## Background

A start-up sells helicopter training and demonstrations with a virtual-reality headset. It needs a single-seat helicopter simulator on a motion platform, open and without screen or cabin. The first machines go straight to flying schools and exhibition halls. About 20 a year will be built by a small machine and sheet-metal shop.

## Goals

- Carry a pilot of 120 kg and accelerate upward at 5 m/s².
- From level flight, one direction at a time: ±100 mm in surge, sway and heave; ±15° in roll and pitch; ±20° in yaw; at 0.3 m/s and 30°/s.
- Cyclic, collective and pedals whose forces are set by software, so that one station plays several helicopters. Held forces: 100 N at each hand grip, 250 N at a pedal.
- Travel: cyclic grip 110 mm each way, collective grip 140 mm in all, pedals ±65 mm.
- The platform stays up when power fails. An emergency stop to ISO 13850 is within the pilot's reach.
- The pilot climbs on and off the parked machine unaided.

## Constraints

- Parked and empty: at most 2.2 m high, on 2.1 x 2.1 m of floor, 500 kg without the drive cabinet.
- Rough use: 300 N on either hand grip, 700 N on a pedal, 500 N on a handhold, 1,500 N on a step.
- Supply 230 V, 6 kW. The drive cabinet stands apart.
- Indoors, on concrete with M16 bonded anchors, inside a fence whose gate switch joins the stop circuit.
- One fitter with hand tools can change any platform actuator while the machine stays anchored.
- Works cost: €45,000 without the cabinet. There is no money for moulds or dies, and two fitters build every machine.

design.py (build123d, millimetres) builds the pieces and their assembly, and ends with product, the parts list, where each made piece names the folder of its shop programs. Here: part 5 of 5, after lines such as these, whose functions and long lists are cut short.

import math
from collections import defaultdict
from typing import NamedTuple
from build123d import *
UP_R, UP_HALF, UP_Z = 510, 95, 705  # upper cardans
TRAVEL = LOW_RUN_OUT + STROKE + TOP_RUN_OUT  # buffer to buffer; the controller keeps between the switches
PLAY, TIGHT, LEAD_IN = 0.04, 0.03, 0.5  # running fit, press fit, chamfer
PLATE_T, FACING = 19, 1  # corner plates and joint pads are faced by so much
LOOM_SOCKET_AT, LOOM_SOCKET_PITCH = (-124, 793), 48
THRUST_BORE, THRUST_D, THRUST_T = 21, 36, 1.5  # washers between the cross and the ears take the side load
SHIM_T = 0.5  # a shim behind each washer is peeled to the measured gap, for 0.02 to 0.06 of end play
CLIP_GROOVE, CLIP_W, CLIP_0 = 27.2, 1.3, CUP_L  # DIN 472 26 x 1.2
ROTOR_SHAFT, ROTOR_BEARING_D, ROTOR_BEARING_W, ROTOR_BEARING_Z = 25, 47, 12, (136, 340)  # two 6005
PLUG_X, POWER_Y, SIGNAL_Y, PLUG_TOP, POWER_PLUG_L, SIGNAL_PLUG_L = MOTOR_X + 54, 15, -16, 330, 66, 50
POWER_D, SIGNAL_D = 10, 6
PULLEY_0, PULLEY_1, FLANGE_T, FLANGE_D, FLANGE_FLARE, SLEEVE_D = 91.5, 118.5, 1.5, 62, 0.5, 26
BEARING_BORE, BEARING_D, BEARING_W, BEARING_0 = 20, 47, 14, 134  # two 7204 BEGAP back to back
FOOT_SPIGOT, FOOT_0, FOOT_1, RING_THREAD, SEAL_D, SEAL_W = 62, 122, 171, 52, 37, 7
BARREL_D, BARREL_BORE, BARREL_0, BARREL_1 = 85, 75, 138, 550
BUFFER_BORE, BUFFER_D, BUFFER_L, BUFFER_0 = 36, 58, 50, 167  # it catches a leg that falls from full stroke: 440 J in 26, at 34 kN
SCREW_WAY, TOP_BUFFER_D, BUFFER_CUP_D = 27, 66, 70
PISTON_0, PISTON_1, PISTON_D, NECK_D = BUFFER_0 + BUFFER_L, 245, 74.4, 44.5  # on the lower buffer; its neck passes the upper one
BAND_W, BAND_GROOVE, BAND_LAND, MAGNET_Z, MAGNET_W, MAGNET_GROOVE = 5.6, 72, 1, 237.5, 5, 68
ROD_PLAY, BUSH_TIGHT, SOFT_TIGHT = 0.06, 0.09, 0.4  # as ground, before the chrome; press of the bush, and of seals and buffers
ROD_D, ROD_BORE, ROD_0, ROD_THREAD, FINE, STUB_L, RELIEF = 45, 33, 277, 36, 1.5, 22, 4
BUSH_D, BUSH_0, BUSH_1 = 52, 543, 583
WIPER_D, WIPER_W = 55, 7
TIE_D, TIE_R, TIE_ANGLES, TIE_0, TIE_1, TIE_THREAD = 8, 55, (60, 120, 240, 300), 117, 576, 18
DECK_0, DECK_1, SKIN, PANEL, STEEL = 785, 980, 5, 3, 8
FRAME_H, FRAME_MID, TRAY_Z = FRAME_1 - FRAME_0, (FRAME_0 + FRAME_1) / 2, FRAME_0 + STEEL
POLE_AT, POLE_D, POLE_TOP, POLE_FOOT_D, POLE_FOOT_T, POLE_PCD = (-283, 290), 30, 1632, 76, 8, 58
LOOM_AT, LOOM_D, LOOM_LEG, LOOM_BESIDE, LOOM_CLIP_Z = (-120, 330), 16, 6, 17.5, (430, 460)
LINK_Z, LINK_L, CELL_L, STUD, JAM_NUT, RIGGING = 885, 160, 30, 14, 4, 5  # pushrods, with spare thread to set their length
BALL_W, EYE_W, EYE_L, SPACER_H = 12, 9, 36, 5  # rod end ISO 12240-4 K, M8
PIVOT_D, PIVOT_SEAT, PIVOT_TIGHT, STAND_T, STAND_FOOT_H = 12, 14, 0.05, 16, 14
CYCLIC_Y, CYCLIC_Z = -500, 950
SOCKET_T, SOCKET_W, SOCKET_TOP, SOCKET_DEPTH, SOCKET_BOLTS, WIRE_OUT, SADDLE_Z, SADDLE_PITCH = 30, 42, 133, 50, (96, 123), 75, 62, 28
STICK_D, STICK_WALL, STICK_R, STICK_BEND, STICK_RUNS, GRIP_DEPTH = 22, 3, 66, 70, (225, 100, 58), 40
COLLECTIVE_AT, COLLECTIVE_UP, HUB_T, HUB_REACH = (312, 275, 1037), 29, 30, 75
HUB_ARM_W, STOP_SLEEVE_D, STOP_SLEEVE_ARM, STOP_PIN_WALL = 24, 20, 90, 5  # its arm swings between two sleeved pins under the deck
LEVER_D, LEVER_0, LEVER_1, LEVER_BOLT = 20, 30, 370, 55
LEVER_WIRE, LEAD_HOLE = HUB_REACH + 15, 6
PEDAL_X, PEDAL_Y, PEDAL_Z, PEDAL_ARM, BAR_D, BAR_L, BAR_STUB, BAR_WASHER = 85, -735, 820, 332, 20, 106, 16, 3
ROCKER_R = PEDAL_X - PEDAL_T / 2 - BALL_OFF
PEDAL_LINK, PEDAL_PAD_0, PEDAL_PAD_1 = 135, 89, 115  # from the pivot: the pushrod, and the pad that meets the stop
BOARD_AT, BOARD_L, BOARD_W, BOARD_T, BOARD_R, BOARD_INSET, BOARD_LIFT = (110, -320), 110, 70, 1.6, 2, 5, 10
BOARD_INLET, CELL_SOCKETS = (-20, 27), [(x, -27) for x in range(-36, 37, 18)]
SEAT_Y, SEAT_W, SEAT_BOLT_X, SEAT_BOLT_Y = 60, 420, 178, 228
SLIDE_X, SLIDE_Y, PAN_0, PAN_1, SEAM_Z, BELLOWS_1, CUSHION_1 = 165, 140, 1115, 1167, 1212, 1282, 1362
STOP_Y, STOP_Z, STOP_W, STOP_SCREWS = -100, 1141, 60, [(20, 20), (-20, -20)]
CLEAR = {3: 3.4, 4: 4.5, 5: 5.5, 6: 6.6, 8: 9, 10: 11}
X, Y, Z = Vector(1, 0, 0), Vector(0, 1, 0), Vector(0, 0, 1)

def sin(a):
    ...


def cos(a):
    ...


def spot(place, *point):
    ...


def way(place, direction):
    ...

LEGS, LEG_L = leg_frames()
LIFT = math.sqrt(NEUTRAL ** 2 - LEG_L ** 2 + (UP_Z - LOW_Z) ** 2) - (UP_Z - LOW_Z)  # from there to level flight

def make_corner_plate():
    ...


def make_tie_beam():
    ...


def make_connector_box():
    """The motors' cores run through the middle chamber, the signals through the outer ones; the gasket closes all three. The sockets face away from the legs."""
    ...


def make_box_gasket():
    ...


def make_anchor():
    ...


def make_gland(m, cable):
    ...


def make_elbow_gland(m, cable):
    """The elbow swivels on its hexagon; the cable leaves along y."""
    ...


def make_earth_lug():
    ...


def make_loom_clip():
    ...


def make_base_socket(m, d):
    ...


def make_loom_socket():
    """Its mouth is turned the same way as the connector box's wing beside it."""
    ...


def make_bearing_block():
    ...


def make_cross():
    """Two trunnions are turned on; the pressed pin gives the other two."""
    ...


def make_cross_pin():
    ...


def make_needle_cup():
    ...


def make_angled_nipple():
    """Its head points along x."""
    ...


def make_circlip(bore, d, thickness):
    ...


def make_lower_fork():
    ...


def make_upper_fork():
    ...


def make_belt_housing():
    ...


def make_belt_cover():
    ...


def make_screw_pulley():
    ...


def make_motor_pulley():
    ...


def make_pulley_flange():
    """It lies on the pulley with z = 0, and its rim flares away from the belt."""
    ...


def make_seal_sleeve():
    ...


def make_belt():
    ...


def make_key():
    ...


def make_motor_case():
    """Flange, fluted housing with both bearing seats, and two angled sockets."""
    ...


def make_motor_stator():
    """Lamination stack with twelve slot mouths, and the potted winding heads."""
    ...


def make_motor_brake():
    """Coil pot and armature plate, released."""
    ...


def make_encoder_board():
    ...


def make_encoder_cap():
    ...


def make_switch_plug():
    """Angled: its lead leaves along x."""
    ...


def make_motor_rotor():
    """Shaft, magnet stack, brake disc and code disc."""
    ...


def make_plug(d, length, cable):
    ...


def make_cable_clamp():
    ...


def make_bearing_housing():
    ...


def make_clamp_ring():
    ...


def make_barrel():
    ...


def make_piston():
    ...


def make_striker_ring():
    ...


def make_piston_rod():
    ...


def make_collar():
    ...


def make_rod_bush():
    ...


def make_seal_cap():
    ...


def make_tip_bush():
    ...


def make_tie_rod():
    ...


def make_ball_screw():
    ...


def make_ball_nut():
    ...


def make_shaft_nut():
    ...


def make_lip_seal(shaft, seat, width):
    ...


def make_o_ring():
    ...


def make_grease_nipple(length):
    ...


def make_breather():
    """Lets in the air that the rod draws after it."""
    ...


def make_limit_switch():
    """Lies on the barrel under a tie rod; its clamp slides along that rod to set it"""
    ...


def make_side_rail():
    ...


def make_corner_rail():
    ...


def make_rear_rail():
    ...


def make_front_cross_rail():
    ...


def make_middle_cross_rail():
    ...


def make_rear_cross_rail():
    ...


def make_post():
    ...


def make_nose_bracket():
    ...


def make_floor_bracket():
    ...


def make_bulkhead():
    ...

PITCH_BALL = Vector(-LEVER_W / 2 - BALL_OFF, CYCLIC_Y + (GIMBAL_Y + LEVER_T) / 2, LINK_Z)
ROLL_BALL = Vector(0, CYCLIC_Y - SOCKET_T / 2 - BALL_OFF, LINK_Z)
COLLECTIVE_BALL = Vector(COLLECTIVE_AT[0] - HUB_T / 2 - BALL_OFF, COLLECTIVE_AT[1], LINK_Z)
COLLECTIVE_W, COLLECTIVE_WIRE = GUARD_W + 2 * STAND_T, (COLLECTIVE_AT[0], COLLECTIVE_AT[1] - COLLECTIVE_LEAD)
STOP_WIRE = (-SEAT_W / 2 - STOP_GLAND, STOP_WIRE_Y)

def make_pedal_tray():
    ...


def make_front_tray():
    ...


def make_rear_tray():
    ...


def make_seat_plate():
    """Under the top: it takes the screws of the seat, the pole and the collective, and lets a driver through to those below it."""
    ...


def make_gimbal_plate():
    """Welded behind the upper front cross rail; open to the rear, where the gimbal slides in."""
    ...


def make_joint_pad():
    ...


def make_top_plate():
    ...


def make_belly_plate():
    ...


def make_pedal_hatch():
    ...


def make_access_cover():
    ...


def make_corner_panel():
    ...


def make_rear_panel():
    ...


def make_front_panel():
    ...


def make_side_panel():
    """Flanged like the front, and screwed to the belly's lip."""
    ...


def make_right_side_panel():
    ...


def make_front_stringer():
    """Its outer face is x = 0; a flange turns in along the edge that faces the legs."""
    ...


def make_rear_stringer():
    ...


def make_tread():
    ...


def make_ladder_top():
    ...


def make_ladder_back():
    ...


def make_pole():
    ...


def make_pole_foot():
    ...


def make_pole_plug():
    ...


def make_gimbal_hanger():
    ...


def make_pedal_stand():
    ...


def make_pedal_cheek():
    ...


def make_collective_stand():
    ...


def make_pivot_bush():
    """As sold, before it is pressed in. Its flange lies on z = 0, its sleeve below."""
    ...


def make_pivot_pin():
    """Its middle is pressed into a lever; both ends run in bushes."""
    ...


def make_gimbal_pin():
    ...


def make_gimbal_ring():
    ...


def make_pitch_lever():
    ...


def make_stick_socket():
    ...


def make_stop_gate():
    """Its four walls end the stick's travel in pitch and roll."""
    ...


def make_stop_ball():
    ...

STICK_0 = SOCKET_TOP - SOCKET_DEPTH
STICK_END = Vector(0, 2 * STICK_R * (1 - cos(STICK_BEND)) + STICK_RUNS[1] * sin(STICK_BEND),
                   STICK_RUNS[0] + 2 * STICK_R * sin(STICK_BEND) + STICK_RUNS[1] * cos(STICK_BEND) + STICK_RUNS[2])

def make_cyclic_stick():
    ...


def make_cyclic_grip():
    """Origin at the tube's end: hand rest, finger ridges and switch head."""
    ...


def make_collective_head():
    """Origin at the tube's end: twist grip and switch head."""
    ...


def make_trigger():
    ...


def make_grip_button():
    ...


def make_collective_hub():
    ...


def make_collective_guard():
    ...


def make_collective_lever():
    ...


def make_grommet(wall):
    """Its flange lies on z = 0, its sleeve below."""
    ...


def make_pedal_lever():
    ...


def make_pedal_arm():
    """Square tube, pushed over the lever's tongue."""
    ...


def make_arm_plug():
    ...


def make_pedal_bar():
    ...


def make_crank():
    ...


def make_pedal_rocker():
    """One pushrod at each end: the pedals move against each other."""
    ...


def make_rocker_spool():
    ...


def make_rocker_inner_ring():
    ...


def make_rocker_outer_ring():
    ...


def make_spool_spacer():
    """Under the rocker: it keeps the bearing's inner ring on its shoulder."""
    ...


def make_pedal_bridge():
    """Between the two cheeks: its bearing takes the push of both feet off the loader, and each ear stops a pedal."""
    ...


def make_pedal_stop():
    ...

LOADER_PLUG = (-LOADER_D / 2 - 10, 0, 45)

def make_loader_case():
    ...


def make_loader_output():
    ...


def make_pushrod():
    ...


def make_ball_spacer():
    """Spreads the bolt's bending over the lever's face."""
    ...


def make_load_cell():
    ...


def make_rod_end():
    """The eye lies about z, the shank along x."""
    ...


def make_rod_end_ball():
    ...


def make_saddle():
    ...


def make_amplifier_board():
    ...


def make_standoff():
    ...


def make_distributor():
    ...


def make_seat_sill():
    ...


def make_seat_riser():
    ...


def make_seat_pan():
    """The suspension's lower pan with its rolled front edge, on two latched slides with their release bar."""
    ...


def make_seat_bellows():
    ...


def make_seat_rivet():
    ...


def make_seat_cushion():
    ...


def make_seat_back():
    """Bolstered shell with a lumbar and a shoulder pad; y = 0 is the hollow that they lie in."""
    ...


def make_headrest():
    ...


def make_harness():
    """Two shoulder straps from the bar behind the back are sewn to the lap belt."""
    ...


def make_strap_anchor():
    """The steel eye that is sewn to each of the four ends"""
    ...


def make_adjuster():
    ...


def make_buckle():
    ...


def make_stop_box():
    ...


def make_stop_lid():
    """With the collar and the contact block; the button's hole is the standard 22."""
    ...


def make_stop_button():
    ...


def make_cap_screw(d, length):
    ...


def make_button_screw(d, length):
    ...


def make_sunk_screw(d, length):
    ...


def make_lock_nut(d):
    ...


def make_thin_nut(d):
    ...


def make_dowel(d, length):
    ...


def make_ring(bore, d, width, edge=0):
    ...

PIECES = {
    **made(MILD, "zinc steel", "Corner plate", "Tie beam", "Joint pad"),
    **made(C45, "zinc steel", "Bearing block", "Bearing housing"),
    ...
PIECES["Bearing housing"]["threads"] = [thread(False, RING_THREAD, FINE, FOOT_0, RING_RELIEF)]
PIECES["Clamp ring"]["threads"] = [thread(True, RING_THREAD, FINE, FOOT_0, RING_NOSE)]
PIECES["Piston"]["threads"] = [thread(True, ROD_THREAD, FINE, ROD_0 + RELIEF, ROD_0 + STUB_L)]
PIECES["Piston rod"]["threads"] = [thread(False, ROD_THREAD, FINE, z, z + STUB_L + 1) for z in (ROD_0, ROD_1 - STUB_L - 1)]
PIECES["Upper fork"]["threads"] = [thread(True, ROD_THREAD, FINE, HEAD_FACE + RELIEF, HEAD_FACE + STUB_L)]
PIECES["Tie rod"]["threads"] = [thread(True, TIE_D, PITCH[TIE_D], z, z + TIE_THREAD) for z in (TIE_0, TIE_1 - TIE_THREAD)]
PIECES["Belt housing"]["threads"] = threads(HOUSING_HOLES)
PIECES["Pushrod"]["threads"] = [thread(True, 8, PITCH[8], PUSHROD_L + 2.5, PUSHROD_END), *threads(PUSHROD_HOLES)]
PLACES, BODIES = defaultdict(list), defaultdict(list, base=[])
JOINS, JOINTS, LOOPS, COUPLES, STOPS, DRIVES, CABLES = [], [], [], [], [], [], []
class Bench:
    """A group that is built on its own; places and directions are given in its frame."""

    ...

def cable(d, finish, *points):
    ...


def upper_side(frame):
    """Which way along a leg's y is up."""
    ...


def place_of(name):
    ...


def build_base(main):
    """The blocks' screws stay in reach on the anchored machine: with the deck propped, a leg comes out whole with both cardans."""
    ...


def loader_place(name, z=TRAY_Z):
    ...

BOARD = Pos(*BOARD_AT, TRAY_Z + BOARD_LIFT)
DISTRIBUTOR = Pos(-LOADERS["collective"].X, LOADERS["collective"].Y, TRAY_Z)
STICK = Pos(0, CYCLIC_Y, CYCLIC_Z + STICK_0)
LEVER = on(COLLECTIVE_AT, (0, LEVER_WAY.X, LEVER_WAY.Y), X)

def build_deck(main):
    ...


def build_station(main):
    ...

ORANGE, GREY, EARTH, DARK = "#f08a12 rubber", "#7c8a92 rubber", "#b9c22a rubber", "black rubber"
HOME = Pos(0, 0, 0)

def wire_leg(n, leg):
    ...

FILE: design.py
def wire_deck():
    def deck(at, heading):
        return "deck", HOME, at, heading

    def outlet(k):
        """The distributor's outlets are a row on its front."""
        x = 39 - 11 * k
        return ("deck", DISTRIBUTOR, (x, -130, 48), Y), ("deck", DISTRIBUTOR, (x, -33, 48), Y)

    leg, barrel = LEGS[LOOM_LEG - 1], f"barrel {LOOM_LEG}"
    x, y = TIE_R * cos(TIE_ANGLES[0]) + LOOM_BESIDE, TIE_R * sin(TIE_ANGLES[0]) * upper_side(leg)
    cable(LOOM_D, DARK, ("base", HOME, (*LOOM_SOCKET_AT, PLATE_T + 38), Z), ("base", HOME, (*LOOM_SOCKET_AT, PLATE_T + 56), Z), ("base", HOME, (-115, 775, 265), (-0.15, -0.5, 1)),
          (barrel, leg, (x, y, LOOM_CLIP_Z[0] - 12), Z), (barrel, leg, (x, y, LOOM_CLIP_Z[1] + 16), Z), (barrel, leg, (x + 75, y, LOOM_CLIP_Z[1] + 90), X),
          deck((-330, 700, 570), (1, 0.3, 0.2)), deck((LOOM_AT[0], LOOM_AT[1] + 130, 620), -Y),
          deck((*LOOM_AT, DECK_0 - 26), Z), deck((*LOOM_AT, DECK_0 + 14), Z), deck((LOOM_AT[0] - 45, LOOM_AT[1] - 60, DECK_0 + 85), (-0.6, -0.8, 0)),
          ("deck", DISTRIBUTOR, (20, 33, 45), -Y))
    lane = TRAY_Z + 48
    plug = lambda name: spot(loader_place(name), LOADER_PLUG)
    cable(7, DARK, deck(plug("pedal"), Y), deck((0, -700, lane), Y), deck((-130, -645, lane), -X), deck((-260, -540, lane), Y), deck((-260, -200, lane), Y), *outlet(7))
    cable(7, DARK, deck(plug("pitch"), -X), deck((-215, -200, lane), Y), *outlet(5))
    cable(7, DARK, deck(plug("roll"), Y), deck((160, -220, lane), Y), deck((-60, -80, lane), -X), *outlet(2))
    cable(7, DARK, deck(plug("collective"), -X), ("deck", DISTRIBUTOR, (48, 0, 45), -X))
    cable(6, DARK, ("deck", BOARD, (*BOARD_INLET, 9), Z), deck((BOARD_AT[0] + BOARD_INLET[0], -220, lane), Y), deck((-60, -110, lane), -X), *outlet(3))
    x, y = STOP_WIRE  # a slack wave beside the seat follows its slides
    cable(SIGNAL_D, GREY, deck((x, STOP_Y, STOP_Z - 16), -Z), deck((x, STOP_Y, STOP_Z - 70), -Z), deck((x, STOP_Y + 85, DECK_1 + 8), Y), deck((x, y - 55, DECK_1 + 85), Y),
          deck((x, y, DECK_1 + 25), -Z), deck((x, y, DECK_1 - 30), -Z), ("deck", DISTRIBUTOR, (-20, 85, 85), -Z), ("deck", DISTRIBUTOR, (-20, 33, 45), -Y))
    knee = STICK_RUNS[0]
    cable(4, DARK, ("stick", STICK, STICK_END + Y * 5, -Z), ("stick", STICK, STICK_END - Z * STICK_RUNS[2], -Z),
          ("stick", STICK, (0, STICK_END.Y - STICK_R * (1 - cos(STICK_BEND)), STICK_END.Z - STICK_RUNS[2] - STICK_R * sin(STICK_BEND)), (0, -sin(STICK_BEND), -cos(STICK_BEND))),
          ("stick", STICK, (0, STICK_R * (1 - cos(STICK_BEND)), knee + STICK_R * sin(STICK_BEND)), (0, -sin(STICK_BEND), -cos(STICK_BEND))), ("stick", STICK, (0, 0, knee), -Z),
          ("stick", STICK, (0, 5.5, SOCKET_DEPTH), -Z), ("stick", STICK, (0, 5.5, 10), -Z), ("stick", STICK, (0, -12, WIRE_OUT - STICK_0 + 1), -Y),
          ("stick", STICK, (0, -17.5, SADDLE_Z - STICK_0 + 4), -Z), ("stick", STICK, (0, -17.5, SADDLE_Z - STICK_0 - 6), -Z),
          deck((-14, CYCLIC_Y - 37, DECK_1 - 4), (0, -0.4, -1)), deck((-110, CYCLIC_Y - 50, 880), -X), deck((-190, -340, lane + 24), Y), *outlet(4))
    cable(4, DARK, ("collective", LEVER, (0, 4.5, LEVER_1), -Z), ("collective", LEVER, (4, 0, LEVER_WIRE + 12), -Z), ("collective", LEVER, (-8, 0, LEVER_WIRE), -X),
          ("collective", LEVER, (-11, 0, LEVER_WIRE), -X), ("collective", LEVER, (-25, -14, LEVER_WIRE - 4), (0, -1, -0.4)),
          *[deck((*COLLECTIVE_WIRE, DECK_1 + z), -Z) for z in (4, -20)], deck((270, COLLECTIVE_WIRE[1], 935), -X), ("deck", DISTRIBUTOR, (48, 20, 45), -X))
    reach = LINK_L - EYE_L - JAM_NUT - CELL_L / 2
    pedal_cell = lambda s: (Vector(s * ROCKER_R, PEDAL_Y - reach, PEDAL_Z + PEDAL_LINK), X * -s,
                            [deck((s * 25, -805, 950), Y), deck((28 + s * 8, -690, 920), Y), deck((76 + s * 4, -560, 915), Y)])
    cells = [("pitch", PITCH_BALL + Y * reach, Z, []), ("right", *pedal_cell(-1)), ("left", *pedal_cell(1)), ("roll", ROLL_BALL + X * reach, Z, []),
             ("collective", COLLECTIVE_BALL - Y * reach, Z, [deck((250, 120, 935), (-0.5, -1, 0)), deck((170, -200, 900), -Y)])]
    for (name, at, out, via), socket in zip(cells, CELL_SOCKETS):
        cable(3, GREY, (f"{name} pushrod", HOME, at + out * 10, out), *via, ("deck", BOARD, (*socket, 9), -Z))


def assemble():
    main = Bench("simulator")
    anchored = build_base(main)
    build_deck(main)
    build_station(main)
    for n, leg in enumerate(LEGS, 1):
        wire_leg(n, leg)
    wire_deck()
    return main.steps, anchored


def flown(surge=0, sway=0, heave=0, roll=0, pitch=0, yaw=0, seconds=0.9, **controls):
    pose = Pos(sway, -surge, UP_Z + LIFT + heave) * Rot(pitch, roll, yaw) * Pos(0, 0, -UP_Z)
    strokes = {f"leg {n}.slide": round((spot(pose * leg, 0, 0, LEG_L) - leg.position).length - LEG_L, 1) for n, leg in enumerate(LEGS, 1)}
    return {"move": {**strokes, **{name: controls.get(name.replace(" ", "_"), 0) for name in CONTROLS}}, "seconds": seconds}


CONTROLS = ("cyclic pitch", "cyclic roll", "collective", "pedals")


def copies(piece, shape):
    return [where * shape for where in PLACES[piece]]


if __name__ == "__main__":
    order, anchored = assemble()
    assembly = Compound(children=[
        *copies("Corner plate", make_corner_plate()),  # Corner plate
        *copies("Tie beam", make_tie_beam()),  # Tie beam
        *copies("Joint pad", make_joint_pad()),  # Joint pad
        *copies("Bearing block", make_bearing_block()),  # Bearing block
        *copies("Bearing housing", make_bearing_housing()),  # Bearing housing
        *copies("Collar", make_collar()),  # Collar
        *copies("Clamp ring", make_clamp_ring()),  # Clamp ring
        *copies("Screw pulley", make_screw_pulley()),  # Screw pulley
        *copies("Motor pulley", make_motor_pulley()),  # Motor pulley
        *copies("Seal sleeve", make_seal_sleeve()),  # Seal sleeve
        *copies("Pushrod", make_pushrod()),  # Pushrod
        *copies("Piston rod", make_piston_rod()),  # Piston rod
        *copies("Lower fork", make_lower_fork()),  # Lower fork
        *copies("Upper fork", make_upper_fork()),  # Upper fork
        *copies("Ball spacer", make_ball_spacer()),  # Ball spacer
        *copies("Pivot pin", make_pivot_pin()),  # Pivot pin
        *copies("Gimbal pin", make_gimbal_pin()),  # Gimbal pin
        *copies("Cross", make_cross()),  # Cross
        *copies("Cross pin", make_cross_pin()),  # Cross pin
        *copies("Tie rod", make_tie_rod()),  # Tie rod
        *copies("Pulley flange", make_pulley_flange()),  # Pulley flange
        *copies("Rod bush", make_rod_bush()),  # Rod bush
        *copies("Tip bush", make_tip_bush()),  # Tip bush
        *copies("Belt housing", make_belt_housing()),  # Belt housing
        *copies("Belt cover", make_belt_cover()),  # Belt cover
        *copies("Piston", make_piston()),  # Piston
        *copies("Striker ring", make_striker_ring()),  # Striker ring
        *copies("Connector box", make_connector_box()),  # Connector box
        *copies("Box gasket", make_box_gasket()),  # Box gasket
        *copies("Crank", make_crank()),  # Crank
        *copies("Pedal rocker", make_pedal_rocker()),  # Pedal rocker
        *copies("Gimbal hanger", make_gimbal_hanger()),  # Gimbal hanger
        *copies("Pedal stand", make_pedal_stand()),  # Pedal stand
        *copies("Pedal cheek", make_pedal_cheek()),  # Pedal cheek
        *copies("Pedal bridge", make_pedal_bridge()),  # Pedal bridge
        *copies("Rocker spool", make_rocker_spool()),  # Rocker spool
        *copies("Spool spacer", make_spool_spacer()),  # Spool spacer
        *copies("Stop gate", make_stop_gate()),  # Stop gate
        *copies("Gimbal ring", make_gimbal_ring()),  # Gimbal ring
        *copies("Pitch lever", make_pitch_lever()),  # Pitch lever
        *copies("Pedal lever", make_pedal_lever()),  # Pedal lever
        *copies("Barrel", make_barrel()),  # Barrel
        *copies("Seal cap", make_seal_cap()),  # Seal cap
        *copies("Stick socket", make_stick_socket()),  # Stick socket
        *copies("Collective stand", make_collective_stand()),  # Collective stand
        *copies("Collective hub", make_collective_hub()),  # Collective hub
        *copies("Collective guard", make_collective_guard()),  # Collective guard
        *copies("Pedal arm", make_pedal_arm()),  # Pedal arm
        *copies("Pedal bar", make_pedal_bar()),  # Pedal bar
        *copies("Seat sill", make_seat_sill()),  # Seat sill
        *copies("Side rail", make_side_rail()),  # Side rail
        *copies("Corner rail", make_corner_rail()),  # Corner rail
        *copies("Rear rail", make_rear_rail()),  # Rear rail
        *copies("Front cross rail", make_front_cross_rail()),  # Front cross rail
        *copies("Middle cross rail", make_middle_cross_rail()),  # Middle cross rail
        *copies("Rear cross rail", make_rear_cross_rail()),  # Rear cross rail
        *copies("Post", make_post()),  # Post
        *copies("Bulkhead", make_bulkhead()),  # Bulkhead
        *copies("Pedal tray", make_pedal_tray()),  # Pedal tray
        *copies("Front tray", make_front_tray()),  # Front tray
        *copies("Rear tray", make_rear_tray()),  # Rear tray
        *copies("Nose bracket", make_nose_bracket()),  # Nose bracket
        *copies("Floor bracket", make_floor_bracket()),  # Floor bracket
        *copies("Front stringer", make_front_stringer()),  # Front stringer
        *copies("Rear stringer", make_rear_stringer()),  # Rear stringer
        *copies("Tread", make_tread()),  # Tread
        *copies("Ladder top", make_ladder_top()),  # Ladder top
        *copies("Ladder back", make_ladder_back()),  # Ladder back
        *copies("Seat riser", make_seat_riser()),  # Seat riser
        *copies("Seat plate", make_seat_plate()),  # Seat plate
        *copies("Gimbal plate", make_gimbal_plate()),  # Gimbal plate
        *copies("Pole", make_pole()),  # Pole
        *copies("Pole foot", make_pole_foot()),  # Pole foot
        *copies("Cyclic stick", make_cyclic_stick()),  # Cyclic stick
        *copies("Collective lever", make_collective_lever()),  # Collective lever
        *copies("Top plate", make_top_plate()),  # Top plate
        *copies("Belly plate", make_belly_plate()),  # Belly plate
        *copies("Pedal hatch", make_pedal_hatch()),  # Pedal hatch
        *copies("Front panel", make_front_panel()),  # Front panel
        *copies("Side panel", make_side_panel()),  # Side panel
        *copies("Right side panel", make_right_side_panel()),  # Right side panel
        *copies("Access cover", make_access_cover()),  # Access cover
        *copies("Corner panel", make_corner_panel()),  # Corner panel
        *copies("Rear panel", make_rear_panel()),  # Rear panel
        *copies("Amplifier board", make_amplifier_board()),  # Amplifier board
        *copies("Floor anchor", make_anchor()),  # Floor anchor
        *copies("Power gland", make_elbow_gland(16, POWER_D + 0.4)),  # Power gland
        *copies("Feedback gland", make_elbow_gland(12, SIGNAL_D + 0.4)),  # Feedback gland
        *copies("Signal gland", make_gland(12, SIGNAL_D + 0.4)),  # Signal gland
        *copies("Loom gland", make_gland(25, LOOM_D + 0.4)),  # Loom gland
        *copies("Base socket", make_base_socket(20, 23)),  # Base socket
        *copies("Feedback socket", make_base_socket(16, 17)),  # Feedback socket
        *copies("Loom socket", make_loom_socket()),  # Loom socket
        *copies("Needle cup", make_needle_cup()),  # Needle cup
        *copies("Cup circlip", make_circlip(22, CLIP_GROOVE, 1.2)),  # Cup circlip
        *copies("Thrust washer", make_ring(THRUST_BORE, THRUST_D, THRUST_T)),  # Thrust washer
        *copies("Cardan shim", make_ring(THRUST_BORE, THRUST_D, SHIM_T)),  # Cardan shim
        *copies("Angled nipple", make_angled_nipple()),  # Angled nipple
        *copies("Earth lug", make_earth_lug()),  # Earth lug
        *copies("Loom clip", make_loom_clip()),  # Loom clip
        *copies("Tip circlip", make_circlip(14.3, 19, 1)),  # Tip circlip
        *copies("Motor case", make_motor_case()),  # Motor case
        *copies("Motor stator", make_motor_stator()),  # Motor stator
        *copies("Motor bearing", make_ring(ROTOR_SHAFT, ROTOR_BEARING_D, ROTOR_BEARING_W, 0.6)),  # Motor bearing
        *copies("Motor brake", make_motor_brake()),  # Motor brake
        *copies("Encoder board", make_encoder_board()),  # Encoder board
        *copies("Encoder cap", make_encoder_cap()),  # Encoder cap
        *copies("Encoder screw", make_sunk_screw(4, 5)),  # Encoder screw
        *copies("Motor rotor", make_motor_rotor()),  # Motor rotor
        *copies("Power plug", make_plug(25, POWER_PLUG_L, POWER_D)),  # Power plug
        *copies("Signal plug", make_plug(21, SIGNAL_PLUG_L, SIGNAL_D)),  # Signal plug
        *copies("Switch plug", make_switch_plug()),  # Switch plug
        *copies("Cable clamp", make_cable_clamp()),  # Cable clamp
        *copies("Belt", make_belt()),  # Belt
        *copies("Key", make_key()),  # Key
        *copies("End washer", make_ring(CLEAR[6], 24, 3)),  # End washer
        *copies("Shaft nut", make_shaft_nut()),  # Shaft nut
        *copies("Thrust inner ring", make_ring(BEARING_BORE, 30, BEARING_W, 0.6)),  # Thrust inner ring
        *copies("Thrust outer ring", make_ring(30 + PLAY, BEARING_D, BEARING_W, 0.6)),  # Thrust outer ring
        *copies("Shaft seal", make_lip_seal(SLEEVE_D, SEAL_D, SEAL_W)),  # Shaft seal

        *copies("Wiper", make_lip_seal(ROD_D - ROD_PLAY, WIPER_D, WIPER_W)),  # Wiper
        *copies("O-ring", make_o_ring()),  # O-ring
        *copies("Ball screw", make_ball_screw()),  # Ball screw
        *copies("Ball nut", make_ball_nut()),  # Ball nut
        *copies("Barrel nipple", make_grease_nipple(4)),  # Barrel nipple
        *copies("Lower buffer", make_ring(BUFFER_BORE, BUFFER_D + SOFT_TIGHT, BUFFER_L, LEAD_IN)),  # Lower buffer
        *copies("Upper buffer", make_ring(ROD_D + 2, TOP_BUFFER_D + SOFT_TIGHT, BUSH_0 - PISTON_1 - TRAVEL, 1)),  # Upper buffer
        *copies("Guide band", make_ring(BAND_GROOVE, BARREL_BORE - 0.1, BAND_W, 0.3)),  # Guide band
        *copies("Magnet band", make_ring(MAGNET_GROOVE, PISTON_D - 0.4, MAGNET_W, 0.3)),  # Magnet band
        *copies("Limit switch", make_limit_switch()),  # Limit switch
        *copies("Grease nipple", make_grease_nipple(5)),  # Grease nipple
        *copies("Breather", make_breather()),  # Breather
        *copies("Pole plug", make_pole_plug()),  # Pole plug
        *copies("Arm plug", make_arm_plug()),  # Arm plug
        *copies("Pivot bush", make_pivot_bush()),  # Pivot bush
        *copies("Stop ball", make_stop_ball()),  # Stop ball
        *copies("Stop sleeve", make_ring(PIVOT_D - SOFT_TIGHT, STOP_SLEEVE_D, HUB_T, LEAD_IN)),  # Stop sleeve
        *copies("Pedal stop", make_pedal_stop()),  # Pedal stop
        *copies("Rocker inner ring", make_rocker_inner_ring()),  # Rocker inner ring
        *copies("Rocker outer ring", make_rocker_outer_ring()),  # Rocker outer ring
        *copies("Loader case", make_loader_case()),  # Loader case
        *copies("Loader output", make_loader_output()),  # Loader output
        *copies("Load cell", make_load_cell()),  # Load cell
        *copies("Rod end", make_rod_end()),  # Rod end
        *copies("Rod end ball", make_rod_end_ball()),  # Rod end ball
        *copies("Grommet", make_grommet(STICK_WALL)),  # Grommet
        *copies("Deck grommet", make_grommet(SKIN)),  # Deck grommet
        *copies("Cable saddle", make_saddle()),  # Cable saddle
        *copies("Standoff", make_standoff()),  # Standoff
        *copies("Distributor", make_distributor()),  # Distributor
        *copies("Cyclic grip", make_cyclic_grip()),  # Cyclic grip
        *copies("Cyclic trigger", make_trigger()),  # Cyclic trigger
        *copies("Cyclic green button", make_grip_button()),  # Cyclic green button
        *copies("Collective head", make_collective_head()),  # Collective head
        *copies("Collective button", make_grip_button()),  # Collective button
        *copies("Collective green button", make_grip_button()),  # Collective green button
        *copies("Seat pan", make_seat_pan()),  # Seat pan
        *copies("Seat bellows", make_seat_bellows()),  # Seat bellows
        *copies("Seat rivet", make_seat_rivet()),  # Seat rivet
        *copies("Seat cushion", make_seat_cushion()),  # Seat cushion
        *copies("Seat back", make_seat_back()),  # Seat back
        *copies("Headrest", make_headrest()),  # Headrest
        *copies("Harness", make_harness()),  # Harness
        *copies("Strap adjuster", make_adjuster()),  # Strap adjuster
        *copies("Strap anchor", make_strap_anchor()),  # Strap anchor
        *copies("Buckle", make_buckle()),  # Buckle
        *copies("Stop box", make_stop_box()),  # Stop box
        *copies("Stop lid", make_stop_lid()),  # Stop lid
        *copies("Stop button", make_stop_button()),  # Stop button
        *copies("Button screw M4x8", make_button_screw(4, 8)),  # Button screw M4x8
        *copies("Button screw M4x10", make_button_screw(4, 10)),  # Button screw M4x10
        *copies("Button screw M4x25", make_button_screw(4, 25)),  # Button screw M4x25
        *copies("Button screw M5x8", make_button_screw(5, 8)),  # Button screw M5x8
        *copies("Button screw M5x12", make_button_screw(5, 12)),  # Button screw M5x12
        *copies("Button screw M5x16", make_button_screw(5, 16)),  # Button screw M5x16
        *copies("Button screw M6x14", make_button_screw(6, 14)),  # Button screw M6x14
        *copies("Button screw M6x20", make_button_screw(6, 20)),  # Button screw M6x20
        *copies("Button screw M8x20", make_button_screw(8, 20)),  # Button screw M8x20
        *copies("Button screw M8x30", make_button_screw(8, 30)),  # Button screw M8x30
        *copies("Button screw M8x35", make_button_screw(8, 35)),  # Button screw M8x35
        *copies("Button screw M10x14", make_button_screw(10, 14)),  # Button screw M10x14
        *copies("Button screw M10x20", make_button_screw(10, 20)),  # Button screw M10x20
        *copies("Cap screw M3x6", make_cap_screw(3, 6)),  # Cap screw M3x6
        *copies("Cap screw M4x22", make_cap_screw(4, 22)),  # Cap screw M4x22
        *copies("Cap screw M4x25", make_cap_screw(4, 25)),  # Cap screw M4x25
        *copies("Cap screw M4x60", make_cap_screw(4, 60)),  # Cap screw M4x60
        *copies("Cap screw M5x20", make_cap_screw(5, 20)),  # Cap screw M5x20
        *copies("Cap screw M5x45", make_cap_screw(5, 45)),  # Cap screw M5x45
        *copies("Cap screw M6x14", make_cap_screw(6, 14)),  # Cap screw M6x14
        *copies("Cap screw M6x20", make_cap_screw(6, 20)),  # Cap screw M6x20
        *copies("Cap screw M6x35", make_cap_screw(6, 35)),  # Cap screw M6x35
        *copies("Cap screw M6x40", make_cap_screw(6, 40)),  # Cap screw M6x40
        *copies("Cap screw M6x50", make_cap_screw(6, 50)),  # Cap screw M6x50
        *copies("Cap screw M8x16", make_cap_screw(8, 16)),  # Cap screw M8x16
        *copies("Cap screw M8x20", make_cap_screw(8, 20)),  # Cap screw M8x20
        *copies("Cap screw M8x30", make_cap_screw(8, 30)),  # Cap screw M8x30
        *copies("Cap screw M8x35", make_cap_screw(8, 35)),  # Cap screw M8x35
        *copies("Cap screw M8x40", make_cap_screw(8, 40)),  # Cap screw M8x40
        *copies("Cap screw M10x22", make_cap_screw(10, 22)),  # Cap screw M10x22
        *copies("Dowel 6x16", make_dowel(6, 16)),  # Dowel 6x16
        *copies("Dowel 10x24", make_dowel(10, 24)),  # Dowel 10x24
        *copies("Dowel 12x60", make_dowel(12, 60)),  # Dowel 12x60
        *copies("Lock nut M6", make_lock_nut(6)),  # Lock nut M6
        *copies("Lock nut M8", make_lock_nut(8)),  # Lock nut M8
        *copies("Sunk screw M4x12", make_sunk_screw(4, 12)),  # Sunk screw M4x12
        *copies("Sunk screw M4x16", make_sunk_screw(4, 16)),  # Sunk screw M4x16
        *copies("Sunk screw M5x12", make_sunk_screw(5, 12)),  # Sunk screw M5x12
        *copies("Sunk screw M6x25", make_sunk_screw(6, 25)),  # Sunk screw M6x25
        *copies("Thin nut M8", make_thin_nut(8)),  # Thin nut M8
        *copies("Washer M5", make_ring(5.3, 10, 1)),  # Washer M5
        *copies("Washer M10", make_ring(10.5, 20, 2)),  # Washer M10
        *copies("Washer M16", make_ring(17, 30, BAR_WASHER)),  # Washer M16
    ])

    product = {
        "name": "Helicopter VR flight simulator on a hexapod motion base",
        "yearly": 20,
        "pieces": PIECES,
        "bodies": BODIES,
        "joins": JOINS,
        "joints": JOINTS,
        "loops": LOOPS,
        "couples": COUPLES,
        "stops": STOPS,
        "drives": DRIVES,
        "cables": CABLES,
        "order": order,
        "tools": [{"on": "Seat cushion-1", "at": (0, SEAT_Y, CUSHION_1), "payload_kg": 120}],
        "carries": [{"on": ["Seat cushion-1"], "newtons": 1800}],  # the pilot, with 5 m/s2 of heave
        "stands": False,
        "mounted": anchored,
        "show": [flown(heave=110, collective=-11, seconds=1.3),
                 flown(surge=40, pitch=12, cyclic_pitch=13),
                 flown(sway=40, roll=13, cyclic_roll=13),
                 flown(sway=-40, roll=-13, cyclic_roll=-13, seconds=1.2),
                 flown(yaw=19, pedals=12),
                 flown(surge=-60, pitch=-10, cyclic_pitch=-12, collective=8, pedals=-6),
                 flown(heave=-LIFT)],
        "spec": {"grams": 450000,
                 "volts": 230, "watts": 6000,
                 "loads": [{"on": "Cyclic grip-1", "newtons": 300, "way": (0, 1, 0), "at": spot(STICK, STICK_END)},
                           {"on": "Collective head-1", "newtons": 300, "way": way(LEVER, Y), "at": spot(LEVER, 0, 0, LEVER_1)},
                           {"on": "Pedal bar-1", "newtons": 700, "way": (0, -1, 0), "at": spot(place_of("Pedal bar-1"), 0, 0, BAR_L / 2)},
                           {"on": "Pole-1", "newtons": 500, "way": (-1, 0, 0), "at": (*POLE_AT, POLE_TOP)},
                           {"on": "Tread-3", "newtons": 1500, "way": (0, 0, -1), "at": place_of("Tread-3").position}]},
    }
